**Kick-off: heavy spot welding robot**

Integrators who build welding lines for truck cabs and car floors ask us for a floor-standing six-axis robot with its spot welding gun. They install and service it themselves, so standard faces and repairs on site matter to them. We plan 600 a year.

**Targets**
- Payload 225 kg, gun included, its centre of gravity up to 300 mm ahead of the tool face and 150 mm off its axis.
- Reach 2.55 m from the vertical turning axis to the wrist centre, and work all round the foot with no dead sector.
- At least 80°/s on the three main axes and 100°/s on the wrist axes.
- Repeatability 0.2 mm.
- Gun: 4 kN at the tips, opening 80 mm, standard 20 mm caps to ISO 5821.
- At most 2,000 kg with gun, for the integrators' fork lifts.
- Foot and connections within 1.3 x 1.0 m.

**It must fit**
- Existing foundation plates: eight M24 bolts in four pairs on an 850 mm circle, 15° apart within a pair.
- Tool face ISO 9409-1-160-11-M12.
- 400 V drives in a separate cabinet; a 500 V, 150 A weld supply; cooling water.

**Conditions**
- Three shifts among spatter and dripping water; electrical parts to IP67.
- With the drives off, staff must be able to free each axis singly. Positions must survive a month without power.
- Oil is changed with the robot on its plate.

**Cost:** €42,000 factory cost, without cabinet.

**Means:** our own turning, milling, grinding, sheet metal, gear cutting, assembly and paint shops; outside foundries, forges, die casters, moulders, extruders, stampers, spring makers and board assemblers; the usual drive and bearing suppliers.

---

**1. What 225 kg asks of each joint**

The payload weighs 225 x 9.81 = 2,207 N. I put the wrist centre 200 mm behind the tool face, so the load acts 500 mm ahead of it and 150 mm aside, 522 mm in all.

| Axis | Payload's static torque | Drive, rated / peak |
|---|---|---|
| 1 | none | 5,910 / 12,250 Nm |
| 2 | 2,207 N x 2.755 m = 6,080 Nm | 7,880 / 17,500 Nm |
| 3 | 2,207 N x 1.696 m = 3,740 Nm | 6,540 / 12,250 Nm |
| 4 | 2,207 N x 0.522 m = 1,150 Nm | 1,380 / 3,350 Nm |
| 5 | 1,150 Nm | 1,460 / 3,060 Nm |
| 6 | 2,207 N x 0.15 m = 330 Nm | 940 / 2,390 Nm |

Ratings are motor torque x ratio x efficiency; for axis 2, 35 Nm x 265 x 0.85. The reducers limit the peaks of axes 1, 2, 3 and 5. The links' own weight comes on top: axis 3 then needs an estimated 5,700 Nm. Axis 1 only accelerates. With an estimated 3,700 kg m² at full stretch, its peak gives 3.3 rad/s², so it reaches 100°/s in about half a second.

**2. Links for 2.55 m**

The shoulder stands 320 mm ahead of axis 1, the lower arm is 1,075 mm long, and the wrist lies 1,157 mm forward of the elbow and 200 mm above it. Axis 2 ends at 80°, where the lower arm reaches 1,059 mm forward. With the wrist level with the elbow, that gives 320 + 1,059 + 1,174 = 2,553 mm. At 1,142 mm the forearm would spare axes 2 and 3 33 Nm of payload torque, but end 12 mm short of the 2.55 m.

**3. Carrying the shoulder without a second motor's worth of torque**

With the links, axis 2 would need an estimated 15,000 Nm, about twice its rating.
- A drive twice as large would hold the arm, but spend its power on standing still.
- A counterweight giving 7,100 Nm at 0.6 m weighs 1,200 kg and breaks the 2,000 kg limit.
- A spring balancer wins. It swings on trunnions behind the shoulder and pulls at a 180 mm crank on the lower arm.

The crank is in dead centre with the arm upright, so the balancer helps both forward and back. Three nested springs add up to 155 N/mm. They pull with 12 kN upright and about 40 kN at 80°, where the lever is 177 mm: 7,100 Nm. Neighbouring springs are wound opposite ways so that their coils can't lock.

The lower arm has two ears at the shoulder, one on reducer 2 and one on a spherical roller bearing. The balancer pulls between them. With the driven ear alone, 40 kN at 287 mm from the middle of the reducer's bearings would tilt them with 11,500 Nm.

**4. A full turn with every line inside**

Motor 1 stands off centre and drives a hollow reducer through 17 and 133 teeth. That leaves a 74 mm tube for fifteen lines. A comb under the foot and a star on the frame hold them, and they twist in between. Outside the foot they would have to wrap round it.

A fixed stop would cost about 25° of the circle. The stop pin therefore leans 25° either way and lets the frame reach 180° on both sides.

**5. A forearm that stays hollow**

The gun's seven lines make a bundle 46 mm across, with four motor leads round it, so the forearm shaft has a 76 mm bore. Wrist motors at the elbow would fill that bore with nested shafts. I put motors 5 and 6 in the wrist instead. Each weighs about 6 kg and costs axis 3 between 50 and 70 Nm.

Axis 4 is a spur train beside the bore, 41.5 : 1 in two stages. A sixth bought reducer, a hollow one, would have less play, but the cost aim decides for our own gears. Their teeth are thinned by 0.10 to 0.11 mm for growth in hardening. Two eccentric sleeves then set the slow mesh to 0.05 mm of play.

The forearm runs in two taper roller bearings 239 mm apart, which see an estimated 21 kN at the rear and 26 kN at the front.

**6. A gun that spends little of the payload**

The gun is estimated at 85 kg. Its base and two 20 mm cheeks are aluminium plate. Of the pieces we make, only the foot, holder and moving electrode, which carry the weld current, are copper. Laminate spacers and bushes insulate the foot. The bought actuator gives 5 kN, and the tips open 90 mm, with 20 mm more travel past the touch of new caps. Water rises in a tube to each cap and returns round it, so it can't bypass the tip.

**7. Freeing a joint, keeping its position**

Every motor has a spring-applied brake; on axis 2 it holds 48 Nm x 265 = 12,700 Nm. Seven sunken buttons on the frame free the six axes and the gun singly, on their own key-switched 24 V. A 4 Ah battery keeps the turn count.

**8. Making 600 a year**

- **Links, balancer shell and motor flange (ductile iron), three light housings (aluminium):** sand cast. Twelve patterns pay at this volume, while welded boxes would need fitting and stress relief on every one. Sand casting asks for 1° of draft, 1.5° in pockets, and 3 mm of stock on machined faces.
- **Pins, shafts, the balancer's cover, guides, piston and rod, tool flange:** turned, with running seats ground.
- **Springs:** coiled, their ends ground, shot-peened.
- **Gears:** hobbed in 16MnCr5 and case-hardened, so each needs room for the hob to run out.
- **Plates, flat covers and cam brackets:** laser-cut sheet, flat wherever possible.
- **Gun plates:** laser cut, then milled, drilled and reamed.
- **Copper pieces:** milled from bar, the moving electrode turned first.
- **Bought:** six motors in two sizes, five reducers, nine bearings, seals, dampers, actuator, transformer, cable holders.

**9. Lines along the arm**

The motor harness runs inside the lower arm and is held on both sides of each joint that it crosses. The gun's lines run outside in an 80 mm conduit, loop behind the arm housing and enter the forearm from the rear. The wrist hose is fixed only at the tool, and the lines in it draw their slack from that loop.

**10. Assembly and service**

1. Fit plates, stop pin and reducer 1 to the base.
2. Lower the frame on; fit cable tube and motor 1.
3. Close the balancer in a guarded press. Two jack screws hold its piston while the crank pin goes in.
4. Lower arm and balancer into the frame together; fit reducer 2, motor 2 and the bearing pins.
5. Build the arm housing with forearm and gears, set the sleeves, then mount it.
6. Add wrist, adapter and gun.
7. Draw in the lines, fit boards and covers, fill with oil, calibrate with gauge pins.

On site, axis 1 drains through a hose to the connector plate, and the other gear rooms have plugs. Once its lines are off, the gun comes away with four screws and returns to two dowels.

**11. Check against the brief**

- **Payload 225 kg:** missed near 50° by estimate, otherwise to be tested. Even with the balancer, axis 2 is estimated to need its full rating at full stretch and about a tenth more near 50°. The balancer needs stronger springs that keep axis 2 within its rating at every angle; it has to be checked that these last and have room in the shell, and that rod, pins and bearings bear their pull.
- **Reach 2.55 m:** met, 2,553 mm with axis 2 at 80°. That leaves only 3 mm to spare if its dampers have to take some of this angle.
- **All-round work:** met, ±180°.
- **Speeds:** met by ratio, not yet shown under full load; 90°/s on the slowest main axes, 120°/s on the slowest wrist axis. At 80°/s, axis 2's full rating takes 7,880 Nm x 1.4 rad/s / 0.85 = 13 kW from a 5.5 kW motor, so its torque at speed and its heating have to be worked out.
- **Repeatability 0.2 mm:** missed in some poses, otherwise to be tested, and at risk. The play of axis 4 is at least 0.6 mrad. With the wrist bent square, the gun's tips lie about 630 mm off that axis, so they can shift by 0.4 mm wherever its load changes side. Is that good enough for the buyer's spot welds, or shall axis 4 get the hollow reducer, at a higher cost?
- **Gun:** met, 5 kN and 90 mm, with ISO 5821 caps. Its throat is only about 50 mm, so it suits flanges near an edge; the integrators must be asked whether it reaches their car floors' welds.
- **Mass:** met by estimate, 1,785 kg.
- **Foot:** met if the cable plugs add no more than 150 mm; without them it is about 1.15 x 0.83 m.
- **Foundation and tool face:** met; eight M24 in four pairs on 850 mm, 15° apart, and eleven M12 on 160 mm.
- **Supplies:** all connected; the weld connectors are rated 150 A. The 35 mm² weld cores lie bundled, so their heating at 127 A steady must be calculated, and the 125 A fuse matched to that current.
- **IP67, and three shifts among spatter:** to be tested. The base is open to the floor, so its sockets have potted hoods. Motors, gun drive, transformer, valves and flow meter must still be specified to IP67, and the life of gears, reducers and bearings in three shifts calculated.
- **Freeing each axis:** met.
- **A month without power:** to be tested; 4 Ah at an estimated 2 mA is 2,000 h.
- **Oil change in place:** met.
- **Cost:** not costed; the parts must be priced against the €42,000 before release. The spur train, the sand castings and the two motor sizes serve it.

Two more weak spots remain. The dampers of axes 2 and 3 are sized for the drives' peak torque, not for a full-speed blow with full load. The wrist dampers and the stop pin of axis 1 aren't shown to bear theirs either; the pin would meet 0.5 x 3,700 kg m² x (1.745 rad/s)² = 5,600 J. An arm that breaks through its stop can hit someone, so stop pin, dampers, lugs and abutments must be sized for that blow, whose energy has to be worked out; this may cost some travel, and if axis 2 then ends short of 80°, the forearm must grow to make up the lost reach. The model below still lacks this and the stronger springs, and can't be released without both and an answer on the play of axis 4. And at ±120° of wrist tilt, the hose bends to a radius of less than two of its diameters; it and the weld cores in it must be proven to last at that bend, or the flared mouth widened.

design.py (build123d, millimetres) builds the pieces and their assembly, and ends with product, the parts list, where each made piece names the folder of its shop programs. Its other words: bodies: what moves as one, the first standing still; joins: how the copies of a body hold; joints: a tree, each at 0 in the pose drawn; stops: copies that meet at the end of a range; loops: pins that close a linkage; couples: gears, screws, belts and cables; followers: pushed along until they touch; springs: their two ends; cables: drawn only; order: each copy with the way it comes from, and how far; show: about six seconds of the product at work; stands: false if it is held, hung or bolted down; mounted: what a wall, door or bench holds; pushed: stays until it is moved on; part_of: the larger machine; yearly: how many are made in a year; spec: the ratings, loads, sizes and flows of such a product; drives: what moves each axis; tools: tool points with their payload; unit: two parts of one bought reducer or screw; tolerances: datums, sizes and fits that matter, by piece. Part 1 of 6:

FILE: design.py
"""Six-axis heavy-load robot, 225 kg at 2.55 m, with spring balancer, dress pack and servo spot welding gun."""
import math
from functools import cache, partial
from typing import NamedTuple

from build123d import *


X, Y, Z = Vector(1, 0, 0), Vector(0, 1, 0), Vector(0, 0, 1)
PITCH = {3: 0.5, 4: 0.7, 5: 0.8, 6: 1.0, 8: 1.25, 10: 1.5, 12: 1.75, 16: 2.0, 20: 2.5, 24: 3.0}  # ISO 261
TAP_DRILL = {3: 2.5, 4: 3.3, 5: 4.2, 6: 5.0, 8: 6.8, 10: 8.5, 12: 10.2, 16: 14.0, 20: 17.5}
WASHER = {10: (10.5, 20, 2), 12: (13, 24, 2.5)}  # ISO 7089: bore, outside, thickness
CLEARANCE = {3: 3.4, 4: 4.5, 5: 5.5, 6: 6.6, 8: 9.0, 10: 11.0, 12: 13.5, 16: 17.5, 24: 25.0}  # ISO 273
CAP_HEAD = {3: (5.5, 2.5), 4: (7, 3), 5: (8.5, 4), 6: (10, 5), 8: (13, 6), 10: (16, 8), 12: (18, 10), 16: (24, 14)}  # ISO 4762: head, key
STOCK = 3  # on every machined face of a casting
DRAFT, POCKET_DRAFT = 1, 1.5  # degrees, from a casting's parting or from that of a core's box
LEAD_IN = 0.8  # chamfer of bores, spigots and shaft ends
SLIDE, TIGHT, PILOT_PLAY = 0.04, 0.03, 0.1  # play of a located fit, interference of a press fit, play of a large spigot
SEAT_IN, SEAT_OUT, BALL_SEAT = 0.024, 0.02, 0.012  # interference of a roller bearing on its shaft and in its housing, and of a ball bearing
LARGE_SEAT = 0.04  # interference of the forearm's bearings in their ground seats (N7)
SHIM = 1  # behind a taper roller bearing, chosen at assembly for its preload
BACKLASH, FAST_PLAY, SLOW_PLAY = 0.08, 0.1, 0.11  # off each gear's teeth; off those of the two meshes of axis 4, whose large wheels grow in the quench
CLAMP_HOLE = 9  # holes by which a casting is screwed to the machine's table


# ---------------------------------------------------------------- places, outlines and features

def place(at, way=Z):
    """A frame at a point, its z along way."""
    way = Vector(way).normalized()
    across = Y if abs(way.X) > 0.9 else X
    return Location(Plane(at, x_dir=across - way * across.dot(way), z_dir=way))


def point(frame, x=0, y=0, z=0):
    return (frame * Pos(x, y, z)).position


def heading(frame, way=Z):
    return point(frame, *way) - frame.position


def polar(r, angle):
    return r * math.cos(math.radians(angle)), r * math.sin(math.radians(angle))


def spaced(count, start=0):
    return [start + 360 * k / count for k in range(count)]


def circle_of(r, angles, z=0):
    return [Vector(*polar(r, a), z) for a in angles]


def corners(x, y, z=0):
    return [Vector(i * x, j * y, z) for i, j in ((1, 1), (-1, 1), (-1, -1), (1, -1))]


def tangents(circles):
    """For circles (x, y, r) in anticlockwise order: the angles at which a belt round them meets and leaves each."""
    leaves = [math.degrees(math.atan2(b[1] - a[1], b[0] - a[0]) - math.acos((a[2] - b[2]) / math.dist(a[:2], b[:2])))
              for a, b in zip(circles, circles[1:] + circles[:1])]
    return [(meets, meets + (left - meets) % 360) for meets, left in zip(leaves[-1:] + leaves[:-1], leaves)]


def chain(arcs):
    """The face inside a row of arcs (start, middle, end) or sharp corners, joined by straight lines."""
    edges = []
    for arc, following in zip(arcs, arcs[1:] + arcs[:1]):
        if len(arc) == 3:
            edges.append(Edge.make_three_point_arc(*arc))
        if (following[0] - arc[-1]).length > 1e-6:
            edges.append(Edge.make_line(arc[-1], following[0]))
    face = Face(Wire(edges))
    return face if face.normal_at().Z > 0 else -face


def belt(circles, grow=0):
    """The outline of a belt round circles (x, y, r), or of one circle."""
    circles = [(x, y, r + grow) for x, y, r in circles]
    if len(circles) == 1:
        return Pos(*circles[0][:2]) * Face(Wire.make_circle(circles[0][2]))
    return chain([[Vector(x, y) + Vector(polar(r, t)) for t in (a, (a + b) / 2, b)] for (x, y, r), (a, b) in zip(circles, tangents(circles))])


def polygon(points, radius=0):
    """The outline through corners (x, y) or (x, y, radius), each rounded."""
    arcs = []
    for before, corner, after in zip(points[-1:] + points[:-1], points, points[1:] + points[:1]):
        at, r = Vector(*corner[:2]), corner[2] if len(corner) > 2 else radius
        back, on = (Vector(*before[:2]) - at).normalized(), (Vector(*after[:2]) - at).normalized()
        half = math.acos(max(back.dot(on), -1)) / 2
        arcs.append([at + back * (r / math.tan(half)), at + (back + on).normalized() * (r / math.sin(half) - r), at + on * (r / math.tan(half))] if r else [at])
    return chain(arcs)


def oblong(x0, x1, y0, y1, r):
    """The four corner circles of a rounded rectangle."""
    return [(x1 - r, y1 - r, r), (x0 + r, y1 - r, r), (x0 + r, y0 + r, r), (x1 - r, y0 + r, r)]


def level(axis, at):
    """The plane across an axis: (y, z) across x, (x, z) across y, (x, y) across z."""
    return {"x": Plane.YZ.offset(at), "y": Plane.XZ.offset(-at), "z": Plane.XY.offset(at)}[axis]


def slab(face, axis, low, high, edges=(0, 0), root=None, slope=DRAFT):
    """An outline extruded along an axis from low to high, the edges of its two ends rounded.
    With a root, the outline holds at that height and the walls draw in from it at the slope, or out if that is negative."""
    way = {"x": X, "y": Y, "z": Z}[axis]
    if root is None:
        solid = Solid.extrude(level(axis, low) * face, way * (high - low))
    else:
        halves = [(Solid.extrude(level(axis, root) * face, way * (end - root)), way * (end - root)) for end in (low, high) if end != root]
        halves = [half.draft([f for f in half.faces() if abs(f.normal_at().dot(way)) < 0.5], Plane(way * root, z_dir=out), slope) for half, out in halves]
        solid = halves[0].fuse(halves[1]).solid() if halves[1:] else halves[0]
    for at, radius in zip((low, high), edges):
        if radius:
            solid = solid.fillet(radius, [e for e in solid.edges() if all(abs((e @ t).dot(way) - at) < 1e-4 for t in (0, 0.5, 1))])
    return solid


def boss(centre, r, axis, low, high, edges=(0, 0), root=None, slope=DRAFT):
    return slab(belt([(*centre, r)]), axis, low, high, edges, root, slope)


def rounded_cut(solid, cutter, radius, where=lambda at: True):
    """The solid less the cutter, with the rim of the cut rounded where asked."""
    cut, skin = (solid - cutter).solid(), cutter.shell()
    edges = [e for f in cut.faces() if all(skin.distance_to(e @ 0.5) < 0.01 for e in f.edges()) for e in f.edges()]
    return cut.fillet(radius, [e for e in edges if sum(e.is_same(other) for other in edges) == 1 and where(e @ 0.5)])


def drawn(length, slope=DRAFT):
    """How far a drafted wall leans over a length."""
    return length * math.tan(math.radians(slope))


def block(x0, x1, y0, y1, axis, low, high, root, slope=DRAFT):
    """A drafted box, which trims a casting's flat ends or holds a core."""
    return slab(polygon([(x0, y0), (x1, y0), (x1, y1), (x0, y1)]), axis, low, high, root=root, slope=slope)


def leaning(at, root, way):
    """A seat as it lies on a wall that is drafted toward way, from a root on that axis."""
    out, along = heading(at), heading(at, X)
    normal = (out + way * drawn(1)).normalized()
    return Location(Plane(at.position - out * drawn(at.position.dot(way) - root * sum(way)), x_dir=along - normal * along.dot(normal), z_dir=normal))


def section(profile):
    """A turned piece's half section, from corners (radius, z)."""
    return Plane.XZ * polygon(profile)


def spun(profile, frame=Location()):
    return frame * Solid.revolve(section(profile), 360, Axis.Z)


def stepped(outside, inside=None, start=0, lead=LEAD_IN):
    """Corners (radius, z) of a turned piece from steps (diameter, up to z); outer corners get a lead-in."""
    def side(steps):
        ends = [start, *(z for _, z in steps)]
        return [(d / 2, z) for (d, _), low, high in zip(steps, ends, ends[1:]) for z in (low, high)]
    sharp = side(outside) + (side(inside)[::-1] if inside else [(0, outside[-1][1]), (0, start)])
    profile = []
    for before, (r, z), after in zip(sharp[-1:] + sharp[:-1], sharp, sharp[1:] + sharp[:1]):
        back, on = Vector(before) - Vector(r, z), Vector(after) - Vector(r, z)
        size = min(lead, back.length * 0.6, on.length * 0.6)
        broken = r and size > 0.1 and on.cross(back).Z > 0
        profile += [(round(r + v.X / v.length * size, 3), round(z + v.Y / v.length * size, 3)) for v in (back, on)] if broken else [(r, z)]
    return profile


def thread(male, d, pitch, start, end):
    """A thread between two points, or between two heights on z."""
    start, end = ([0, 0, p] if isinstance(p, (int, float)) else list(p) for p in (start, end))
    return {"male": male, "d": d, "pitch": pitch, "from": start, "to": end}


class Holes(NamedTuple):
    """Like holes from points along one way: drilled, reamed, or tapped to that depth; fine: the pitch of a fine thread."""
    points: list
    way: Vector
    d: float
    depth: float
    kind: str = "drilled"
    fine: float = 0

    def to(self, frame):
        return self._replace(points=[point(frame, *p) for p in self.points], way=heading(frame, self.way))

    def drill(self):
        """Diameter and full depth of the drilled hole."""
        if self.kind == "tapped":
            return self.d - self.fine if self.fine else TAP_DRILL[self.d], self.depth + 2 * PITCH[self.d]
        return (round(self.d - (0.2 if self.d < 13 else 0.5), 1), self.depth) if self.kind == "reamed" else (self.d, self.depth)

    def solids(self):
        d, deep = self.drill()
        wall = dict.fromkeys([(self.d / 2, self.depth), (d / 2, self.depth), (d / 2, deep)])
        tool = spun([(0, -0.5), (self.d / 2, -0.5), *wall, (0, deep + 0.3 * d)])
        return [place(p, self.way) * tool for p in self.points]

    def threads(self):
        return [thread(False, self.d, self.fine or PITCH[self.d], p, Vector(p) + self.way * self.depth) for p in self.points]


class Pocket(NamedTuple):
    """A milled face, bore or pocket: its floor, the circles that its wall runs round, and its height.
    band: how far inward from the wall there is metal; keep: a spigot that stays; fit: finished, with a lead-in."""
    floor: Location
    circles: list
    depth: float
    band: float = 0
    keep: float = 0
    fit: bool = False

    def to(self, frame):
        return self._replace(floor=frame * self.floor)

    def solids(self):
        r, high, inner = self.circles[0][2], self.depth, self.keep / 2
        if len(self.circles) > 1:
            return [self.floor * slab(belt(self.circles) - belt([(0, 0, inner)]) if inner else belt(self.circles), "z", 0, high)]
        mouth = [(r, high - LEAD_IN), (r + LEAD_IN, high)] if self.fit and not inner else [(r, high)]
        return [spun([(inner, 0), (r, 0), *mouth, (inner, high)], self.floor)]


def bore(floor, way, d, depth, cored=0, fit=True):
    """A round seat, open toward way, cut from a cored hole."""
    return Pocket(place(floor, way), [(0, 0, d / 2)], depth, (d - cored) / 2 if cored else 0, fit=fit)


def milled(circles, side, floor, top):
    """A pocket or step in the upper (1) or lower (-1) face of a piece, between two distances from z = 0."""
    return Pocket(place(Z * side * floor, Z * side), [(x, side * y, r) for x, y, r in circles][::side], top - floor + 0.5)


SLOT_PLAY = 1.5  # each way along a dowel's slot


def dowel_slot(at, along, d):
    """Its two end circles; it holds the dowel only across."""
    return [(*list(at + along.normalized() * end)[:2], (d + SLIDE) / 2) for end in (-SLOT_PLAY, SLOT_PLAY)]


def facing(at, way, d, cored=0, stock=STOCK):
    return bore(at, way, d, stock + 0.5, cored, fit=False)


class Bolts(NamedTuple):
    """A group of cap screws: the points under their heads, the way of their shanks, and the thickness that they clamp."""
    size: int
    length: int
    heads: list
    way: Vector
    grip: float

    def to(self, frame):
        return self._replace(heads=[point(frame, *p) for p in self.heads], way=heading(frame, self.way))

    def clear(self):
        return Holes(self.heads, self.way, CLEARANCE[self.size], self.grip + 1)

    def tapped(self, depth=None):
        depth = depth or self.length - self.grip + 2 * PITCH[self.size]
        return Holes([Vector(p) + self.way * self.grip for p in self.heads], self.way, self.size, depth, "tapped")

    def seats(self, depth=STOCK + 0.5):
        return [bore(p, -self.way, CAP_HEAD[self.size][0] + 3, depth, fit=False) for p in self.heads]

    def places(self):
        return [place(p, -self.way) for p in self.heads]

    def under(self, thickness):
        """The same group, counted from below a washer."""
        return self._replace(heads=[Vector(p) + self.way * thickness for p in self.heads], length=self.length - thickness, grip=self.grip - thickness)


def sync_hole(at, way, depth=8):
    """Each axis has one on either link; the two pins of its gauge enter them only in the calibration pose"""
    return Holes([Vector(at)], way, 6, depth, "reamed")


def tools(cuts):
    return [solid for cut in cuts for solid in cut.solids()]


def machined(blank, cuts):
    """A casting or other blank with its seats milled and its holes drilled."""
    with BuildPart() as piece:
        add(blank)
        for kind in (Pocket, Holes):
            if solids := tools(c for c in cuts if isinstance(c, kind)):
                add(solids, mode=Mode.SUBTRACT)
    return piece.part


def turned(profile, cuts=()):
    with BuildPart() as piece:
        revolve(section(profile), Axis.Z)
        if cuts:
            add(tools(cuts), mode=Mode.SUBTRACT)
    return piece.part


def plate(outline, thickness, holes=(), windows=()):
    """A flat piece on z = 0, with round holes and other windows."""
    with BuildPart() as piece:
        with BuildSketch():
            add(outline)
            for group in holes:
                with Locations([(p.X, p.Y) for p in group.points]):
                    Circle(group.d / 2, mode=Mode.SUBTRACT)
            for window in windows:
                add(window, mode=Mode.SUBTRACT)
        extrude(amount=thickness)
    return piece.part


class Gear(NamedTuple):
    """Involute spur teeth of 20 degrees from z = low to high, one tooth on +x."""
    module: float
    teeth: int
    low: float
    high: float
    backlash: float = BACKLASH
    shift: float = 0

    @property
    def r(self):
        return self.module * self.teeth / 2

    @property
    def tip(self):
        return self.module * (self.teeth + 2 + 2 * self.shift)

    def gaps(self):
        pressure, root, top = math.radians(20), self.r - (1.25 - self.shift) * self.module, self.tip / 2 + 0.4 * self.module
        base, thickness = self.r * math.cos(pressure), self.module * (math.pi / 2 + 2 * self.shift * math.tan(pressure)) - self.backlash

        def flank(r, side):
            roll = math.acos(min(base / r, 1))
            tooth = thickness / (2 * self.r) + math.tan(pressure) - pressure - math.tan(roll) + roll
            return Vector(polar(r, side * (180 / self.teeth - math.degrees(tooth))))
        start = max(base, root)
        radii = (start, (2 * start + top) / 3, top)
        foot = [[flank(root, 1)], [flank(root, -1)]] if root < base else []
        gap = slab(chain([[flank(r, -1) for r in radii], [flank(r, 1) for r in radii[::-1]], *foot]), "z", self.low - 0.5, self.high + 0.5)
        return [Rot(0, 0, a) * gap for a in spaced(self.teeth, 180 / self.teeth)]


def toothed(profile, gear, cuts=(), keyway=None):
    """A turned blank with its teeth, and a keyway (width, up to radius) toward +x."""
    with BuildPart() as piece:
        revolve(section(profile), Axis.Z)
        add(gear.gaps() + tools(cuts), mode=Mode.SUBTRACT)
        if keyway:
            with BuildSketch():
                Rectangle(keyway[1], keyway[0], align=(Align.MIN, Align.CENTER))
            extrude(amount=300, both=True, mode=Mode.SUBTRACT)
    return piece.part


def meshed(frame, gear, mate_frame, mate):
    """The frame turned about its z until its gear's teeth lie in the gaps of the mate's."""
    there, here = point(mate_frame.inverse() * frame), point(frame.inverse() * mate_frame)
    phase = math.atan2(there.Y, there.X) * mate.teeth / math.tau * round(heading(frame).dot(heading(mate_frame)))
    return frame * Rot(0, 0, math.degrees(math.atan2(here.Y, here.X)) - (0.5 - phase) * 360 / gear.teeth)


# ---------------------------------------------------------------- the skeleton

SHOULDER_X, SHOULDER_Z, LOWER_LENGTH, ELBOW_OFFSET, FOREARM_LENGTH, FLANGE_X = 320, 780, 1075, 200, 1157, 200
POSE = (30, -49, 46, -48, -24, -32)  # axes 1 to 6, from the calibration pose
RANGES = ((-180, 180), (-65, 80), (-180, 60), (-300, 300), (-120, 120), (-300, 300))

BASE = Rot(0, 0, -90)  # each link's frame has x forward, y to the left and z up in the calibration pose
FRAME = BASE * Rot(0, 0, POSE[0])
LOWER = FRAME * Pos(SHOULDER_X, 0, SHOULDER_Z) * Rot(0, POSE[1], 0)
UPPER = LOWER * Pos(0, 0, LOWER_LENGTH) * Rot(0, POSE[2], 0)
FORE = UPPER * Pos(0, 0, ELBOW_OFFSET) * Rot(POSE[3], 0, 0)
WRIST = FORE * Pos(FOREARM_LENGTH, 0, 0)
TILT = WRIST * Rot(0, POSE[4], 0)
TOOL = TILT * Pos(FLANGE_X, 0, 0) * Rot(POSE[5], 0, 0)
SHOULDER, ELBOW = (SHOULDER_X, SHOULDER_Z), (0, LOWER_LENGTH)

# The balancer swings on trunnions and pulls at a crank of the lower arm, in dead centre when the arm is upright
BALANCER_Y, TRUNNION, CRANK_RADIUS = -225, (-190, 650), 180
DEAD_LENGTH = math.dist(SHOULDER, TRUNNION) - CRANK_RADIUS
CRANK = polar(CRANK_RADIUS, math.degrees(math.atan2(TRUNNION[1] - SHOULDER_Z, TRUNNION[0] - SHOULDER_X)))
EYE = point(FRAME.inverse() * LOWER, CRANK[0], BALANCER_Y, CRANK[1]) - Vector(TRUNNION[0], BALANCER_Y, TRUNNION[1])
DRAWN_OUT = EYE.length - DEAD_LENGTH
BALANCER = FRAME * Pos(TRUNNION[0], BALANCER_Y, TRUNNION[1]) * Rot(0, -math.degrees(math.atan2(EYE.Z, EYE.X)), 0)
ROD = BALANCER * Pos(DRAWN_OUT, 0, 0)


# ---------------------------------------------------------------- bought units: motors, reducers, bearings, seals, screws

class Motor(NamedTuple):
    """AC servo motor: its face on z = 0, its body below; the pinion's shank is chilled and shrunk into its hollow shaft."""
    side: int
    length: int
    flange: int
    pilot: int
    hole: int
    screw: int
    screw_length: int
    shaft: int
    bore: int
    shrink: float
    cord: float
    rotor: int
    stator: int
    sockets_at: int = 0

    def bolts(self):
        return Bolts(self.screw, self.screw_length, corners(self.hole, self.hole, -self.flange), Z, self.flange)

    def seat(self, wall, stock=STOCK, cored=True, margin=2):
        """What the casting under it needs: a face, the pilot's bore and four blind threads."""
        pad = oblong(*(-self.side / 2 - margin, self.side / 2 + margin) * 2, 14)
        return [Pocket(place((0, 0, 0), -Z), pad, stock + 0.5, band=(self.side / 3 + margin - 2) * cored),
                bore((0, 0, wall + 1), -Z, self.pilot, wall + 1, (self.pilot - 2 * STOCK - 1) * cored), self.bolts().tapped(MOTOR_THREAD)]

    def socket(self, side):
        """The mouth of its power (+1) or resolver (-1) socket: on its back, or on its flank so far from its face."""
        if self.sockets_at:
            return place((side * self.side / 6, self.side / 2 - 2 + SOCKET_LENGTH, -self.sockets_at), Y)
        return place((side * self.side / 6, 0, -self.length), -Z)


LARGE = Motor(side=180, length=255, flange=18, pilot=130, hole=76, screw=12, screw_length=30, shaft=40, bore=22, shrink=0.03, cord=3, rotor=114, stator=162)
SMALL = Motor(side=100, length=182, flange=12, pilot=70, hole=41, screw=8, screw_length=25, shaft=25, bore=14, shrink=0.02, cord=2, rotor=50, stator=72, sockets_at=45)
PILOT_LENGTH, SHAFT_END, SHANK_END, SOCKET_LENGTH, MOTOR_THREAD = 8, 12, -23, 14, 15
STATOR, BRAKE, RESOLVER = (0.13, 0.62), (0.63, 0.75), (0.83, 0.88)  # shares of a motor's length, from its face
SHIELDS = (0.11, 0.77, 0.81, 0.9)


def motor_pad(m, depth):
    """The cast pad under a motor, with its stock."""
    return slab(belt(oblong(*(-m.side / 2 - 1, m.side / 2 + 1) * 2, 14)), "z", -STOCK, depth, root=-STOCK, slope=-POCKET_DRAFT)


def make_motor(m):
    room, flat, back = m.stator / 2, m.side / 2 - 2, (0 if m.sockets_at else SOCKET_LENGTH) - m.length
    cut = (m.hole * math.sqrt(2) - CAP_HEAD[m.screw][0] / 2 - 2) * math.sqrt(2) - flat
    body = polygon([(flat, cut), (cut, flat), (-cut, flat), (-flat, cut), (-flat, -cut), (-cut, -flat), (cut, -flat), (flat, -cut)], 6)
    front, rear, behind, end = (-m.length * share for share in SHIELDS)
    journal, pilot, groove = m.shaft / 2 + 0.03, (m.pilot - PILOT_PLAY) / 2, m.pilot / 2 - 0.8 * m.cord
    with BuildPart() as case:
        add(slab(belt(oblong(*(-m.side / 2, m.side / 2) * 2, 12)), "z", -m.flange, 0))
        add(slab(body, "z", back, -m.flange, (6, 0)))
        add(spun([(0, 0), (pilot, 0), (pilot, 2), (groove, 2), (groove, 2 + 1.4 * m.cord),
                  (pilot, 2 + 1.4 * m.cord), (m.pilot / 2 - 0.5, PILOT_LENGTH), (0, PILOT_LENGTH)]))
        add([m.socket(side) * boss((0, 0), m.side / 8, "z", -SOCKET_LENGTH - 1, 0) for side in (1, -1)])
        add(spun([(0, PILOT_LENGTH), (journal, PILOT_LENGTH), (journal, front), (room, front), (room, rear), (journal, rear),
                  (journal, behind), (room, behind), (room, end), (0, end)]), mode=Mode.SUBTRACT)
        add(m.bolts().clear().solids(), mode=Mode.SUBTRACT)
        add(slab(belt([(0, 0, m.side)]) - body.scale(1 - 2 / m.side), "z", behind, behind + 1), mode=Mode.SUBTRACT)  # the seam of its rear cover
    return case.part


def make_motor_ring(m, span, inside):
    """Stator, brake or resolver in a motor's case."""
    return turned(stepped([(m.stator, -m.length * span[0])], [(inside, -m.length * span[0])], -m.length * span[1], lead=0))


def make_rotor(m):
    front, rear = -m.length * SHIELDS[0] - 0.05, -m.length * SHIELDS[1] + 0.05
    steps = [(m.shaft, rear), (m.shaft + 8, -m.length * STATOR[1]), (m.rotor, -m.length * STATOR[0]), (m.shaft + 8, front), (m.shaft, SHAFT_END)]
    with BuildPart() as rotor:
        revolve(section(stepped(steps, start=-m.length * RESOLVER[1], lead=0)), Axis.Z)
        add(boss((0, 0), m.bore / 2, "z", SHANK_END - 1, SHAFT_END), mode=Mode.SUBTRACT)
    return rotor.part


def o_ring_groove(seat, cord, start):
    """Diameter, start and width of a groove that squeezes the cord by a fifth in a bore."""
    return seat - 1.6 * cord, start, 1.4 * cord


def make_o_ring(seat, cord, start=2):
    with BuildPart() as ring:
        with Locations((0, 0, start + 0.7 * cord)):
            Torus(seat / 2 - 0.4 * cord, cord / 2)
    return ring.part


# A spigot centres each link on its reducer. Evenly spaced dowels in radial slots clock it, and help the screws' friction with the blow of an emergency stop
OUTPUT_DOWEL = (12, 24)
NIPPLE = (12, 10, 19, 52)  # thread, its length, across flats, height


class Reducer(NamedTuple):
    """Cycloidal reducer with its own main bearings; its output face lies on z = 0, its body above."""
    body: int
    case: tuple
    flange: int
    rim: tuple
    carrier: int
    length: int
    hollow: list
    case_bolts: Bolts
    output_bolts: Bolts
    dowels: list = []
    drain: list = []

    def dowel_holes(self):
        return Holes(self.dowels, Z, OUTPUT_DOWEL[0], OUTPUT_DOWEL[1] / 2, "reamed")

    def dowel_slots(self, at):
        """In the link that it drives."""
        depth = OUTPUT_DOWEL[1] / 2 + 1
        return [Pocket(at * Pos(0, 0, -depth), dowel_slot(p, p, OUTPUT_DOWEL[0]), depth + 0.5) for p in self.dowels]

    def drain_holes(self):
        return Holes(self.drain, -Z, NIPPLE[0], NIPPLE[1] + 6, "tapped")

    def spans(self):
        """Where its two main bearings lie along it"""
        low, step = self.case[0], (min(self.case[1], self.length) - self.case[0]) / 20
        return [(low + a * step, low + b * step) for a, b in ((2, 6), (14, 18))]


def make_reducer_case(r):
    first, second = r.spans()
    seat = (r.body + r.carrier) / 2
    outside = [(r.body - PILOT_PLAY, r.rim[0]), (r.flange, r.rim[1])] + [(r.body - PILOT_PLAY, r.case[1])] * (r.case[1] > r.rim[1])
    inside = [(r.carrier, first[0]), (seat, first[1]), (r.carrier, second[0]), (seat, second[1]), (r.carrier, r.case[1])]
    return turned(stepped(outside, inside, r.case[0], lead=0.5), [r.case_bolts.clear(), r.drain_holes()])


def make_main_bearing(r):
    low, high = r.spans()[0]
    return turned(stepped([((r.body + r.carrier) / 2, high - low)], [(r.carrier - 8, high - low)], lead=0.5))


def make_reducer_output(r):
    first, second = r.spans()
    outside = [(r.carrier - PILOT_PLAY, first[0] - 0.05), (r.carrier - 8.06, second[1] + 0.05), (r.carrier - PILOT_PLAY, r.length)]
    bolts = r.output_bolts
    cuts = [bolts.tapped()] if bolts.way.Z > 0 else [bolts.clear(), *bolts.seats(r.length)]
    return turned(stepped(outside, r.hollow, lead=0.5), [*cuts, r.dowel_holes()])


def groups(middles, rows, z):
    """Screw groups on a reducer's output, between its crankshafts: rows of (radius, angles from the middle)."""
    return [p for middle in middles for r, angles in rows for p in circle_of(r, [middle + a for a in angles], z)]


REDUCER_1 = Reducer(420, (15, 150), 490, (80, 110), 360, 148, [(130, 40), (138, 50), (130, 90), (84.1, 148)],
                    Bolts(16, 55, circle_of(228, spaced(16, 11.25), 80), Z, 30),
                    Bolts(16, 160, groups((65, 185, 305), [(160, (-24, -12, 0, 12, 24))], 130), -Z, 130), drain=circle_of(194, [160], 150))
REDUCER_2 = Reducer(330, (15, 135), 390, (115, 135), 270, 130, [(52, 60), (62, 70), (52, 130)],
                    Bolts(12, 65, circle_of(180, spaced(18, 10), 153), -Z, 38),
                    Bolts(16, 140, groups((-8, 112, 232), [(112, (-16, 0, 16)), (80, (-11, 11))], 106), -Z, 106),  # heads outward, for a straight driver
                    groups((-8, 112, 232), [(112, [30])], 0))
REDUCER_3 = Reducer(285, (12, 120), 325, (25, 45), 240, 116, [(52, 60), (62, 70), (52, 116)],
                    Bolts(10, 40, circle_of(152.5, spaced(18, 10), 25), Z, 20),
                    Bolts(16, 65, groups((-62, 118), [(98, (-25.5, -8.5, 8.5, 25.5)), (66, (-26, 0, 26))], -38), Z, 38),
                    groups((-62, 118), [(100, [42])], 0))
REDUCER_5 = Reducer(190, (12, 85), 222, (70, 85), 160, 83, [(25.1, 35), (35, 45), (25.1, 83)],
                    Bolts(8, 30, circle_of(103, spaced(12, 15), 85), -Z, 15),
                    Bolts(10, 80, groups((0, 120, 240), [(62, (-22, 0, 22))], 66), -Z, 66),
                    groups((0, 120, 240), [(62, [46])], 0))
REDUCER_6 = Reducer(196, (6, 68), 236, (14, 28), 160, 68, [(62, 10), (92, 30), (100, 38), (92, 68)],
                    Bolts(8, 30, circle_of(108, spaced(16, 11.25), 14), Z, 14),
                    Bolts(10, 25, circle_of(63, spaced(12, 15), -9), Z, 9))
UNIT_RATIOS = {1: 27, 2: 265, 3: 220, 5: 81, 6: 41}
UNIT_PEAKS = {1: 12250, 2: 17500, 3: 12250, 5: 3060, 6: 2450}  # N m that a reducer of each size bears in starting and stopping

LARGE_PINION, SMALL_PINION = Gear(2, 17, 27, 52, FAST_PLAY), Gear(1.5, 24, 36, 52)
CENTRE_GEAR_1, CENTRE_GEAR_6 = Gear(2, 133, -28, -3), Gear(1.5, 92, 72, 88)
HOSE_SLEEVE = (62, 70, 106)  # bore, outside and end of the guard tube in reducer 6


def make_centre_gear_1():
    g = CENTRE_GEAR_1
    return toothed(stepped([(g.tip, g.high), (129.9, 40.05), (137, 49.95), (129.9, 85)], [(92, 85)], g.low, lead=0.5), g)


def make_centre_gear_6():
    g = CENTRE_GEAR_6
    return toothed(stepped([(91.9, 30.05), (99, 37.95), (91.9, g.low), (g.tip, g.high)], [(73, g.high)], 14, lead=0.5), g)


def make_reducer_6_output():
    inside, outside, end = HOSE_SLEEVE
    with BuildPart() as output:
        add(make_reducer_output(REDUCER_6))
        revolve(section(stepped([(outside, end)], [(inside, end)], 8, lead=0.5)), Axis.Z)
    return output.part


def make_input_gear(face):
    """A reducer's input gear, whose shank is shrunk into the shaft of the motor that stands on z = face."""
    return turned(stepped([(51.9, 60.05), (61, 69.95), (51.9, 100), (30, face - SHAFT_END), (LARGE.bore + LARGE.shrink, face - SHANK_END)], start=25, lead=0.5))


def make_input_shaft_5():
    with BuildPart() as shaft:
        revolve(section(stepped([(25, 35.05), (34, 44.95), (25, TILT_WHEEL.low), (20 + TIGHT, TILT_WHEEL.high)], start=12, lead=0.5)), Axis.Z)
        add(slab(belt([(0, TILT_WHEEL.low + 4, 2.99), (0, TILT_WHEEL.high - 4, 2.99)]), "x", 6, 12.5))
    return shaft.part


def make_bearing(size, ring):
    """One ring of a rolling bearing (bore, outside, width), on z = 0."""
    d, outside, width = size
    middle, race = (d + outside) / 2, (outside - d) / 8
    if ring == "inner":
        steps = [(middle - 2 * race, width * 0.2), (middle + race, width * 0.8), (middle - 2 * race, width)]
        return turned(stepped(steps, [(d, width)], lead=0.3))
    steps = [(middle, width * 0.2 - 0.02), (middle + race + 0.04, width * 0.8 + 0.02), (middle, width)]
    return turned(stepped([(outside, width)], steps, lead=0.3))


def make_seal(size):
    """Radial shaft seal (shaft, bore, width), open toward +z, its lip drawn onto the shaft and its rubber jacket into the bore."""
    d, outside, width = size
    r, out, lip = d / 2, outside / 2 + 0.22, d / 2 - 0.3
    return turned([(r + 1, 0), (out, 0), (out, width), (out - 2, width), (out - 2, 2), (r + 3, 2), (r + 3, width - 1), (r + 1, width - 1), (lip, width * 0.65)])


def make_cap_screw(size, length):
    head, key = CAP_HEAD[size]
    with BuildPart() as screw:
        revolve(section([(0, -length), (size * 0.45, -length), (size / 2, size * 0.05 - length), (size / 2, 0), (head / 2, 0),
                         (head / 2, size * 0.9), (head / 2 - size * 0.1, size), (0, size)]), Axis.Z)
        with BuildSketch(Plane.XY.offset(size)):
            RegularPolygon(key / 2, 6, major_radius=False)
        extrude(amount=-size * 0.55, mode=Mode.SUBTRACT)
    return screw.part


def make_hexagon(flats, height, shank=None, hole=0):
    """A hexagon on z = 0: a nut with its hole, or a bolt with its shank (diameter, length) below."""
    with BuildPart() as piece:
        with BuildSketch():
            RegularPolygon(flats / 2, 6, major_radius=False)
            if hole:
                Circle(hole / 2, mode=Mode.SUBTRACT)
        extrude(amount=height)
        revolve(section([(0, 0), (flats, 0), (flats, height - flats * 0.29), (flats * 0.48, height), (0, height)]), Axis.Z, mode=Mode.INTERSECT)
        if shank:
            add(boss((0, 0), shank[0] / 2, "z", -shank[1], 0))
    return piece.part


def make_ring(inside, outside, height):
    return turned(stepped([(outside, height)], [(inside, height)], lead=0))


def make_dowel(d, length):
    """ISO 2338."""
    return turned(stepped([(d, length)], lead=d / 10))


def grooved(piece, groove, depth=3):
    """A turned piece with a groove (diameter, from, width); a negative depth: in its bore."""
    d, start, width = groove
    with BuildPart() as result:
        add(piece)
        revolve(section([(d / 2, start), (d / 2 + depth, start), (d / 2 + depth, start + width), (d / 2, start + width)]), Axis.Z, mode=Mode.SUBTRACT)
    return result.part


def make_circlip(groove, thickness, width):
    """DIN 471 in its groove on a shaft; a negative width: DIN 472 in a bore."""
    d, start, _ = groove
    with BuildPart() as clip:
        with BuildSketch(Plane.XY.offset(start)):
            seat, back = belt([(0, 0, d / 2)]), belt([(-0.3 * width, 0, d / 2 + 0.7 * width)])
            lugs = Pos(d / 2 + 0.5 * width, 0) * belt(oblong(-abs(width), abs(width), -1.5 * abs(width), 1.5 * abs(width), abs(width) / 2))
            add(back + lugs - seat if width > 0 else seat - (back - lugs))
            Rectangle(d, abs(width) / 2, align=(Align.MIN, Align.CENTER), mode=Mode.SUBTRACT)
        extrude(amount=thickness)
    return clip.part


def key_outline(width, length, z):
    return [(0, z - (length - width) / 2, width / 2), (0, z + (length - width) / 2, width / 2)]


def make_key(width, height, length, floor, z):
    """DIN 6885 A, lying in its seat on a shaft's +x side."""
    with BuildPart() as key:
        extrude(level("x", floor) * belt(key_outline(width, length, z), -0.005), height)
    return key.part


def key_seat(width, height, length, floor, z):
    return Pocket(place((floor, 0, 0), X), key_outline(width, length, z), height)


PLUG = (16, 1.5, 10)  # DIN 906, which seals in its taper thread: thread, pitch, length
DAMPER, DAMPER_LUG, OVERRUN = (76, 36, 36), 25, 2  # its size across the blow and along it; half the width of the lug that meets it; degrees past the end of the range
DAMPER_BOLTS = Bolts(8, 20, [Vector(x, 0, 8) for x in (-22, 22)], -Z, 8)
WRIST_DAMPER = (36, 18, 8, 12)  # diameter, height, thread and length of its stud


def plug_holes(points, way, depth):
    return Holes(points, way, PLUG[0], depth, "tapped", PLUG[1])


def swung(angle):
    """Turned about y, from x toward z."""
    return Rot(0, -angle, 0)


def damper_seats(radius, y, lug, travel, off=DAMPER_LUG + DAMPER[2]):
    """The seats of two dampers, square to the blow of a lug at that angle, just past each end of its joint's travel."""
    return [swung(lug - end + side * OVERRUN) * place((radius, y, side * off), -Z * side) for end, side in zip(travel, (1, -1))]


def damper_block(radius, along, low, high, root):
    """A cast lug or abutment as long as a damper; along: from and to in the way of the blow."""
    return slab(belt(oblong(radius - DAMPER[0] / 2 - 2, radius + DAMPER[0] / 2 + 2, *sorted(along), 5)), "y", low, high, root=root)


def abutments(radius, lug, travel, length, low, high, root):
    """The cast blocks behind both damper seats."""
    off = DAMPER_LUG + DAMPER[2]
    return [swung(lug - end + side * OVERRUN) * damper_block(radius, (side * off, side * (off + length)), low, high, root) for end, side in zip(travel, (1, -1))]


def make_damper():
    with BuildPart() as damper:
        add(slab(belt(oblong(-DAMPER[0] / 2, DAMPER[0] / 2, -DAMPER[1] / 2, DAMPER[1] / 2, 5)), "z", 0, DAMPER[2], (0, 2)))
        add(tools([DAMPER_BOLTS.clear(), *DAMPER_BOLTS.seats(DAMPER[2])]), mode=Mode.SUBTRACT)
    return damper.part


def make_studded(size, edge):
    """A round unit on z = 0 with its stud below: diameter, height, thread and length of the stud."""
    d, height, stud, length = size
    with BuildPart() as unit:
        add(boss((0, 0), d / 2, "z", 0, height, (0, edge)))
        add(boss((0, 0), stud / 2, "z", -length, 0))
    return unit.part


def make_oil_plug():
    with BuildPart() as plug:
        revolve(section(stepped([(PLUG[0], 0)], start=-PLUG[2], lead=0.5)), Axis.Z)
        with BuildSketch():
            RegularPolygon(4, 6, major_radius=False)
        extrude(amount=-5, mode=Mode.SUBTRACT)
    return plug.part


def make_box_unit(size, radius, bolts=None, flange=None):
    """A bought housing on z = 0 (length, width, height), with tapped holes from below or a flange for its screws."""
    with BuildPart() as unit:
        add(slab(belt(oblong(-size[0] / 2, size[0] / 2, -size[1] / 2, size[1] / 2, radius)), "z", 0, size[2], (0, radius / 2)))
        if flange:
            add(slab(belt(oblong(-flange[0] / 2, flange[0] / 2, -flange[1] / 2, flange[1] / 2, 4)), "z", 0, bolts.grip))
        if bolts:
            add((bolts.clear() if flange else bolts.tapped()).solids(), mode=Mode.SUBTRACT)
    return unit.part


CONDUIT, HARNESS, CLAMP_HEIGHT, CLAMP_WIDTH = 80, 42, 70, 50
CLAMP_BOLTS = Bolts(8, 25, [Vector(0, y, 10) for y in (-66, 66)], -Z, 10)


def make_conduit_clamp(d):
    """Its foot on z = 0, the conduit along x."""
    with BuildPart() as clamp:
        add(slab(belt(oblong(-CLAMP_WIDTH / 2, CLAMP_WIDTH / 2, -78, 78, 8)), "z", 0, CLAMP_BOLTS.grip))
        add(slab(polygon([(-42, 5), (42, 5), (d / 2 + 8, CLAMP_HEIGHT), (-d / 2 - 8, CLAMP_HEIGHT)]), "x", -18, 18))
        add(boss((0, CLAMP_HEIGHT), d / 2 + 12, "x", -CLAMP_WIDTH / 2, CLAMP_WIDTH / 2, (4, 4)))
        add(boss((0, CLAMP_HEIGHT), d / 2 + 17, "x", -8, 8, (3, 3)))
        add([boss((0, CLAMP_HEIGHT), d / 2, "x", -CLAMP_WIDTH, CLAMP_WIDTH), *CLAMP_BOLTS.clear().solids()], mode=Mode.SUBTRACT)
    return clamp.part


# Each line's diameter: motor power 1 to 6 and the two board cables; the dress pack's gun servo, gun signals, water out and back, and three weld cores of 35 mm2
HARNESS_LINES, DRESS_LINES, WRIST_LEADS = (12, 12, 12, 12, 8, 8, 9, 9), (12, 10, 14, 14, 13, 13, 13), (8, 6, 8, 6)  # last: power and resolver of motors 5 and 6
WRIST_HOSE, OIL_HOSE, LEAD_ANGLES = 56, 10, (300, 275, 100, 75)
DRESS_SPOTS = [Vector(), *circle_of(16, (240, 180, 120, 300, 0, 60))]
DRESS_HOLES = [(p.X, p.Y, d) for p, d in zip(DRESS_SPOTS, DRESS_LINES)]


def lead_holes(r, y=0):
    return [(y + p.X, p.Y, d) for p, d in zip(circle_of(r, LEAD_ANGLES), WRIST_LEADS)]


class Clip(NamedTuple):
    """Split cable holder, its foot on z = 0; its holes (y, z, diameter) run along x, and each grips what passes it."""
    holes: list
    width: int
    wall: int = 6

    def half(self):
        return max(abs(y) + d / 2 for y, _, d in self.holes) + self.wall

    def bolts(self):
        return Bolts(6, 16, [Vector(0, side * (self.half() + 8), 6) for side in (-1, 1)], -Z, 6)


def make_clip(clip):
    half, top, ends = clip.half(), max(z + d / 2 for _, z, d in clip.holes) + clip.wall, (-clip.width / 2, clip.width / 2)
    corner = min(d for *_, d in clip.holes) / 2 + clip.wall - 1
    with BuildPart() as block:
        add(slab(belt(oblong(*ends, -half - 15, half + 15, 5)), "z", 0, clip.bolts().grip))
        add(slab(polygon([(-half, 1), (half, 1), (half, top, corner), (-half, top, corner)]), "x", *ends))
        add([*[boss((y, z), d / 2, "x", *ends) for y, z, d in clip.holes], *clip.bolts().clear().solids()], mode=Mode.SUBTRACT)
    return block.part


class Guide(NamedTuple):
    """Split cable plate on z = 0: the circles of its outline, the places of its screws, its holes (x, y, diameter) and its thickness."""
    outline: list
    screws: list
    holes: list
    thickness: int

    def bolts(self):
        return Bolts(6, self.thickness + 10, [Vector(*p, self.thickness) for p in self.screws], -Z, self.thickness)


def make_guide(guide):
    return plate(belt(guide.outline), guide.thickness, [guide.bolts().clear()], [belt([(x, y, d / 2)]) for x, y, d in guide.holes])


HARNESS_CLIP, LEAD_CLIP = Clip([(0, 32, HARNESS)], 28), Clip([(y, 14, d) for y, d in zip((-6, 6), WRIST_LEADS)], 16, 5)
PILLAR_HEIGHT = 115


# ---------------------------------------------------------------- base and axis 1

FOOT = [(385, 262), (272, 405), (-420, 405), (-420, -405), (272, -405), (385, -262)]
FOOT_ROOM = [(363, 254), (261, 383), (-440, 383), (-440, -383), (261, -383), (363, -254)]
FOOT_HEIGHT, FOOT_GAP, BASE_WALL = 85, 7, 22
CONE = [(0, 70), (372, 70), (372, 85), (345, 102, 80), (270, 138, 60), (251, 160, 15), (250, 193), (0, 193)]
CALIBRATION_PAD, CALIBRATION_LEDGE = (oblong(258, 312, -62, 62, 10), 136), (oblong(342, 400, -45, 45, 11), 86)  # outline, height
SYNC_RADIUS_1 = 290
CONE_ROOM = [(0, 50), (351, 50), (350, 66), (335, 82), (255, 119), (207, 148), (205.5, 200), (0, 200)]
REAR_BOX, REAR_BOX_HEIGHT = (-705, -400, -400, 400), 220
FLOOR_GRIP = FOOT_HEIGHT + 2  # the washers stand half out of their spot faces
FLOOR_BOLTS = Bolts(24, FLOOR_GRIP, circle_of(425, [a + side for a in (45, 135, 225, 315) for side in (-7.5, 7.5)], FLOOR_GRIP), -Z, FLOOR_GRIP)  # M24 x 120, drawn only down to the floor
FLOOR_WASHER = (25, 44, 4)  # ISO 7089
FOOT_PADS = [[(p.X, p.Y, 32) for p in FLOOR_BOLTS.heads[k:k + 2]] for k in (0, 2, 4, 6)]
REDUCER_1_AT = place((0, 0, 300), -Z)
NECK_TOP = 190

STOP_ANGLE, STOP_RADIUS, STOP_PIVOT_Z, STOP_SWING = 85, 372, 95, 25
STOP_D, STOP_BELOW, STOP_ABOVE, STOP_BOSS_TOP = 45, 17, 235, 140  # the balancer's tail passes over the pin
STOP_AT = Rot(0, 0, STOP_ANGLE - 90) * Pos(0, STOP_RADIUS, STOP_PIVOT_Z)
STOP_SLOT = (STOP_BOSS_TOP - STOP_PIVOT_Z) * math.tan(math.radians(STOP_SWING)) + STOP_D / 2 / math.cos(math.radians(STOP_SWING)) - 23 + 0.05
STOP_DOWEL = (20, 80)
STOP_PIN = stepped([(STOP_D, STOP_ABOVE)], start=-STOP_BELOW, lead=2)
STOP_PIN_HOLES = [Holes([Vector(0, STOP_D / 2, 0)], -Y, STOP_DOWEL[0] + 0.5, STOP_D + 1)]
BUMPER = (STOP_D - 1.5, 84, 62)  # bore, outside, height

CONNECTOR_AT = leaning(Location(Plane((REAR_BOX[0], 0, 115), x_dir=-Y, z_dir=-X)), FOOT_GAP, Z)
CONNECTOR_PLATE, CONNECTOR_WINDOW, CONNECTOR_SHEET, SHEET = oblong(-190, 190, -80, 80, 12), oblong(-160, 160, -52, 52, 20), 6, 3
CONNECTOR_BOLTS = Bolts(6, 16, [*corners(175, 66, CONNECTOR_SHEET), *[Vector(0, y, CONNECTOR_SHEET) for y in (66, -66)]], -Z, CONNECTOR_SHEET)
SOCKETS_AT = [Pos(x, 0, CONNECTOR_SHEET) for x in (-78, 78)]  # power and signal
SOCKET, SOCKET_FLANGE, SOCKET_WINDOW = (120, 43, 29), (140, 44), oblong(-56, 56, -17.5, 17.5, 4)  # bulkhead housing of size 24 B
SOCKET_BOLTS = Bolts(4, 10, corners(65, 16, 5), -Z, 5)
SOCKET_HOOD = 45  # depth of the sealed hood over its terminals, since the base is open to the floor
DRAIN_AT = Pos(0, 38, CONNECTOR_SHEET)  # the oil of axis 1 is drawn off here
EARTH, EARTH_AT = (14, 9, 6, CONNECTOR_SHEET), place((0, -36, 0), -Z)  # diameter, height, thread and its length
CONNECTOR_THREADS = [*[SOCKET_BOLTS.tapped(CONNECTOR_SHEET + 2).to(at) for at in SOCKETS_AT], Holes([EARTH_AT.position], Z, EARTH[2], CONNECTOR_SHEET + 2, "tapped"),
                     Holes([DRAIN_AT.position], -Z, NIPPLE[0], CONNECTOR_SHEET + 4, "tapped")]
MEDIA_AT = Pos(-548, -235, REAR_BOX_HEIGHT)
MEDIA_PLATE, MEDIA_WINDOW = oblong(-130, 130, -145, 145, 12), oblong(-102, 102, -117, 117, 25)
MEDIA_BOLTS = Bolts(6, 12, corners(116, 131, SHEET), -Z, SHEET)
GLANDS = [Vector(x, y, SHEET) for x, y in ((-70, -90), (-15, -92), (45, -80), (-60, -25), (5, -25), (65, -20), (-30, 35))]
GLAND, GLAND_NUT = (25, 32, 30), 6  # thread, across flats, height
# The lines are held on both sides of axis 1, by a comb under the foot and a star on the frame, and twist between these
COMB = Clip([*[(18 * (k - 7), 31, d) for k, d in enumerate(HARNESS_LINES + DRESS_LINES)], (30, 12, OIL_HOSE)], 24)
COMB_AT = place((-380, 0, FOOT_HEIGHT - BASE_WALL), -Z)

BASE_CLAMPING = Holes([Vector(-355, y, FOOT_HEIGHT) for y in (-170, 170)] + [Vector(90, -365, FOOT_HEIGHT + 2)], -Z, CLAMP_HOLE, 30)
BASE_CUTS = [
    BASE_CLAMPING,
    *[Pocket(place((0, 0, 0), -Z), [(x, -y, r + 3) for x, y, r in pad], STOCK + 0.5) for pad in FOOT_PADS],
    facing((0, 0, NECK_TOP), Z, 506, 410), bore((0, 0, 142), Z, REDUCER_1.body, NECK_TOP - 142, 409),
    *[bore((p.X, p.Y, FLOOR_GRIP - FLOOR_WASHER[2]), Z, 54, 3, fit=False) for p in FLOOR_BOLTS.heads],
    Pocket(STOP_AT * Pos(0, 0, -26), [(-STOP_SLOT, 0, 23), (STOP_SLOT, 0, 23)], STOP_BOSS_TOP - STOP_PIVOT_Z + 26.5, band=STOCK + 2),
    Holes([Vector(0, 46, 0)], -Y, STOP_DOWEL[0], STOP_DOWEL[1] + 6, "reamed").to(STOP_AT),
    *[Pocket(Pos(0, 0, z), [(x, y, r + grow) for x, y, r in outline], deep) for (outline, z), grow, deep in ((CALIBRATION_PAD, 1, 20), (CALIBRATION_LEDGE, -1, STOCK + 0.5))],
    sync_hole((SYNC_RADIUS_1, 0, CALIBRATION_PAD[1]), -Z), FLOOR_BOLTS.clear(), REDUCER_1.case_bolts.tapped().to(REDUCER_1_AT),
    CONNECTOR_BOLTS.tapped().to(CONNECTOR_AT), MEDIA_BOLTS.tapped().to(MEDIA_AT), COMB.bolts().tapped().to(COMB_AT),
]


@cache
def base_body():
    """The outside, drafted from the foot's lower edge."""
    with BuildPart() as body:
        add(slab(polygon(FOOT, 30), "z", FOOT_GAP, FOOT_HEIGHT, (0, 9), FOOT_GAP))
        add(spun(CONE))
        add(slab(belt(CALIBRATION_PAD[0]), "z", 105, CALIBRATION_PAD[1] + STOCK, (0, 3), 105))
        add(slab(belt(CALIBRATION_LEDGE[0]), "z", CALIBRATION_LEDGE[1] + STOCK, 120, root=CALIBRATION_LEDGE[1] + STOCK, slope=-POCKET_DRAFT), mode=Mode.SUBTRACT)
        add(slab(belt(oblong(*REAR_BOX, 26)), "z", FOOT_GAP, REAR_BOX_HEIGHT, (0, 14), FOOT_GAP))
        add(Rot(0, 0, STOP_ANGLE - 90) * slab(belt(oblong(-68, 68, STOP_RADIUS - 44, STOP_RADIUS + 47, 18)), "z", FOOT_GAP, STOP_BOSS_TOP, (0, 5), FOOT_GAP))
    return body.part

@cache
def base_casting():
    x0, x1, y0, y1 = REAR_BOX
    wall, ceiling = BASE_WALL - 4, FOOT_HEIGHT - BASE_WALL
    rib = slab(polygon([(233, 160), (236, 70), (300, 25), (400, 25), (400, 160)]), "y", -12, 12) & block(200, 420, -10.5, 10.5, "z", 20, 160, 160)
    with BuildPart() as room:
        add(slab(polygon(FOOT_ROOM, 20), "z", 0, ceiling, (0, 8), 0, POCKET_DRAFT))
        add(spun(CONE_ROOM))
        add(slab(belt(oblong(x0 + wall, x1 - wall, y0 + wall, y1 - wall, 14)), "z", 0, REAR_BOX_HEIGHT - wall, (0, 8), 0))
        add([slab(belt(pad), "z", -STOCK, FOOT_HEIGHT, root=-STOCK, slope=-POCKET_DRAFT) for pad in FOOT_PADS], mode=Mode.SUBTRACT)
        add(STOP_AT * slab(belt(oblong(-58, 58, -42, 46, 20)), "z", -42, 40, root=-42, slope=-POCKET_DRAFT), mode=Mode.SUBTRACT)
        add([Rot(0, 0, a) * rib for a in spaced(4, 45)], mode=Mode.SUBTRACT)
    with BuildPart() as casting:
        add(base_body())
        add([slab(belt(pad, -1), "z", -STOCK, FOOT_GAP + 1, root=-STOCK, slope=-POCKET_DRAFT) for pad in FOOT_PADS])
        add(room.part, mode=Mode.SUBTRACT)
        add(STOP_AT * slab(belt([(-STOP_SLOT, 0, 23 - STOCK), (STOP_SLOT, 0, 23 - STOCK)]), "z", -44, 60, root=-44), mode=Mode.SUBTRACT)
        add([at * slab(belt(window), "z", -30, 5, root=5, slope=-POCKET_DRAFT) for at, window in ((CONNECTOR_AT, CONNECTOR_WINDOW), (MEDIA_AT, MEDIA_WINDOW))], mode=Mode.SUBTRACT)
        for side in (-1, 1):  # hand holes in the box's front
            add(slab(belt([(side * 348, 118, 14), (side * 352, 178, 19)]), "x", x1 - 30, x1 + 5, root=x1 + 5, slope=-POCKET_DRAFT), mode=Mode.SUBTRACT)
    return casting.part


def make_base():
    return machined(base_casting(), BASE_CUTS)


def make_stop_pin():
    return turned(STOP_PIN, STOP_PIN_HOLES)


def make_connector_plate():
    return plate(belt(CONNECTOR_PLATE), CONNECTOR_SHEET, [CONNECTOR_BOLTS.clear(), *CONNECTOR_THREADS],
                 [Pos(at.position.X, 0) * belt(SOCKET_WINDOW) for at in SOCKETS_AT])


def make_socket():
    with BuildPart() as socket:
        add(make_box_unit(SOCKET, 8, SOCKET_BOLTS, SOCKET_FLANGE))
        add(slab(belt(SOCKET_WINDOW, -1), "z", -SOCKET_HOOD, 0, (2, 0)))
    return socket.part


def make_media_plate():
    return plate(belt(MEDIA_PLATE), SHEET, [MEDIA_BOLTS.clear(), Holes(GLANDS, -Z, GLAND[0] + 0.5, SHEET)])


def make_gland():
    """Bulkhead coupling for a cable or hose, on z = 0."""
    d, flats, height = GLAND
    with BuildPart() as gland:
        add(make_hexagon(flats, 12, (d, SHEET + GLAND_NUT + 3)))
        add(boss((0, 0), flats / 2 - 1, "z", 10, height, (0, 5)))
    return gland.part


# ---------------------------------------------------------------- turning frame and axis 2

SKIRT_RADIUS, SKIRT_BOTTOM, DECK = 306, 280, 355
SKIRT_ANGLES = spaced(24, 7.5)
WALL_Y, POST_Y = (-470, -430), (-20, 20)
WALL_ROOT, POST_ROOT, RING_ROOT = -450, 0, 56  # the y at which the frame's cores meet, and from which post and cheek are drafted
TUB_ROWS = [  # z; x of the back; x of the front at the side wall, in the middle and at the cheek
    (340, -205, 20, 262, 312), (396, -205, 150, 308, 346), (470, -210, 262, 362, 390), (620, -215, 424, 462, 472)]
TUB_Y, TUB_BACK, TUB_WALL = (-466, -230, 64), -306, (52, 36, 30)  # y of the same three places; x of the back at the cheek; level thickness of the front
BELLY = [(0, 352), (310, 352, 60), (480, 392, 60), (700, 520), (700, 700), (0, 700)]  # its underside rises from the skirt
WELL_FLOOR = [(-430, 700), (-430, 420, 30), (-380, 386, 40), (20, 386), (20, 700)]  # (y, z)
SUMP, SUMP_FLOOR = [(-235, -30), (-172, -240), (85, -285), (225, -195), (272, -30)], DECK + 2
FRONT_NOTCH = [(-440, 700), (-432, 620), (-362, 502, 70), (-70, 488, 90), (50, 620), (58, 700)]
SIDE_WALL = [(-214, 384, 24), (122, 384, 60), (252, 452, 160), (430, 612, 36), (436, 858, 26), (268, 884, 74), (170, 740, 120),
             (-54, 724, 18), (-70, 784, 18), (-146, 784, 18), (-158, 722, 14), (-260, 704, 54), (-252, 560, 80), (-214, 470, 60)]
WALL_SWELL = [(-300, WALL_Y[0]), (215, WALL_Y[0], 700), (500, -532), (500, -600), (-300, -600)]  # (x, y): the outer face sweeps out into the front post
WALL_EDGES, TUB_EDGE = (14, 7), 9
CAP_BOSS, CAP_FACE_Y = 76, -484
CAP_SCOOP = [(0, 0), (CAP_BOSS + 4, 0, 5), (CAP_BOSS + 34, 50), (0, 50)]  # the cap lies sunk behind the post
FORK_LIFT_BOSSES, FORK_LIFT_Z, FORK_LIFT_Y = (-178, -50, 78), 406, -490
BOSS_FLARE = ((-3, 0), (0, 3), (2, 11), (7, 17), (18, 21))  # how far a boss has widened, so far behind its face
WALL_BOSS, WALL_BOSS_AT = [(0, -4), (36, -4), (21, 2, 10), (19, 9, 3), (0, 9)], place((79, WALL_Y[0], 606), -Y)
STOP_LUG = oblong(-37, 37, -405, -290, 8)
RING_RADIUS, RING_Y, RING_HOLES = 274, (40, 72), (240, range(-30, 76, 15))
CHEEK = [(185, -1, 20), (208, 16, 108)]  # radius, from y, to y
CHEEK_FACE_Y = 105
PEDESTAL = [(70, 350), (285, 350), (385, 470), (470, 600), (440, 700), (125, 760)]
RING_LUGS = [[(322, 1000), (420, 980), (425, 1052), (322, 1066)], [(560, 740), (596, 745), (620, 800), (620, 850), (588, 915), (550, 900)]]
RING_LUG_HOLES = [(392, 1036), (602, 790), (598, 850)]
SHOULDER_AT = Pos(SHOULDER_X, 0, SHOULDER_Z)
DAMPER_RADIUS_2, DAMPER_Y_2, ARM_LUG_ANGLE, ABUTMENT = 251, 15, 192, 60
DAMPERS_2_AT = [leaning(SHOULDER_AT * at, RING_ROOT, -Y) for at in damper_seats(DAMPER_RADIUS_2, DAMPER_Y_2, ARM_LUG_ANGLE, RANGES[1])]
ARM_LUG, ARM_LUG_Y = polar(DAMPER_RADIUS_2, ARM_LUG_ANGLE), DAMPER_Y_2 + DAMPER[1] / 2
LUG_WAY = DAMPER_RADIUS_2 + DAMPER[0] / 2 + 9, oblong(0, 342, 460, 860, 14)  # radius and bounds of the room for the lower arm's lug beside the cheek
LUG_MOUTH = oblong(40, 230, 510, 700, 14)  # the lug comes in here from the rear
TUB_BOSS, TUB_BOSS_AT, CLAMP_RIB = [(0, -4), (30, -4), (9, 7), (0, 7)], place((357, -88, 421), (8, -2, -5.5)), [(-62, 640, 10), (-62, 610, 10)]
POST = [(*TRUNNION, 62), (-215, 375, 20), (-95, 375, 20)]
BOARD_BOX, BOARD_BOX_Y = [(62, 372, 20), (255, 372, 30), (345, 450, 40), (384, 564, 20), (62, 564, 20)], (42, 310)
BOARD_ROOM_RADIUS, BOARD_COVER_RADIUS = 12, 10
BOARD_ROOM = [(84, 394), (247, 394), (326, 462), (354, 546), (84, 546)]
BOARD_FACE = [(70, 556), (377, 556), (339, 452), (258, 380), (70, 380)]  # what the mill runs round to face its rim

MOTOR_1_AT = place((*polar(LARGE_PINION.r + CENTRE_GEAR_1.r, 115), DECK), -Z)
REDUCER_2_Y, MOTOR_2_Y = -10, 150
REDUCER_2_AT = place((SHOULDER_X, REDUCER_2_Y, SHOULDER_Z), Y)
MOTOR_2_AT = place((SHOULDER_X, MOTOR_2_Y, SHOULDER_Z), -Y)
GEAR_ROOM_TOP, CABLE_TUBE_D = 332, 84
CABLE_TUBE = stepped([(CABLE_TUBE_D, GEAR_ROOM_TOP - 2), (CABLE_TUBE_D + 2.07, DECK - 5), (CABLE_TUBE_D + 6, DECK - 1)], [(74, DECK - 1)], 140, lead=0.5)
TUBE_O_RING = (REDUCER_1.hollow[-1][0], 3, 162)  # bore, cord, height: it keeps the oil in reducer 1

SHOULDER_BEARING, TRUNNION_BEARING = (55, 100, 31), (40, 80, 28)
SHOULDER_PIN_AT = place((SHOULDER_X, CAP_FACE_Y + 14, SHOULDER_Z), Y)
SHOULDER_PIN = stepped([(70, -12), (124, 0), (65 - SLIDE, 54), (SHOULDER_BEARING[0] + SEAT_IN, 85)], start=-15)
SHOULDER_PIN_BOLTS = Bolts(8, 20, circle_of(49, spaced(6, 30), -4), Z, 4)
SHOULDER_PIN_CUTS = [*SHOULDER_PIN_BOLTS.seats(8.5), SHOULDER_PIN_BOLTS.clear(), Holes([Vector(0, 0, -15)], Z, 20, 30, "tapped")]  # the middle thread takes a puller
TRUNNION_PINS_AT = [place((TRUNNION[0], WALL_Y[0], TRUNNION[1]), Y), place((TRUNNION[0], POST_Y[1], TRUNNION[1]), -Y)]
TRUNNION_PIN = stepped([(96, 0), (50 - SLIDE, 45), (TRUNNION_BEARING[0] + SEAT_IN, 72)], start=-10)  # chilled in dry ice, it slides into its bearing by hand
TRUNNION_BOLTS = Bolts(8, 25, circle_of(37, spaced(4, 45), -10), Z, 10)
FRAME_CLAMP_AT = place((-108, WALL_Y[0], 692), -Y)
HARNESS_CLAMP_AT = Pos(170, -125, SUMP_FLOOR) * Rot(0, 0, -33)
LINE_CLAMP_AT = Pos(-125, -119, SUMP_FLOOR) * Rot(0, 0, -12)  # it keeps the dress pack's lines from under the balancer's tail
STAR_SPOTS = circle_of(28, spaced(11, -90)) + circle_of(10.5, spaced(4))
STAR = Guide([(53, -12, 9), (0, 0, 43), (-53, -12, 9), (0, 0, 43)], [(-53, -12), (53, -12)], [(p.X, p.Y, d) for p, d in zip(STAR_SPOTS, HARNESS_LINES + DRESS_LINES)], 15)
STAR_AT = Pos(0, 0, DECK)

CAM_RADII, CAM_Z = (258, 268), (165, 250)
CAM_SECTION = stepped([(2 * CAM_RADII[1], CAM_Z[1] - CAM_Z[0])], [(2 * CAM_RADII[0], CAM_Z[1] - CAM_Z[0])], lead=0)
CAM_RING_AT = Pos(0, 0, CAM_Z[0]) * Rot(0, 0, 120)
CAM_ANGLES = spaced(5, -20)
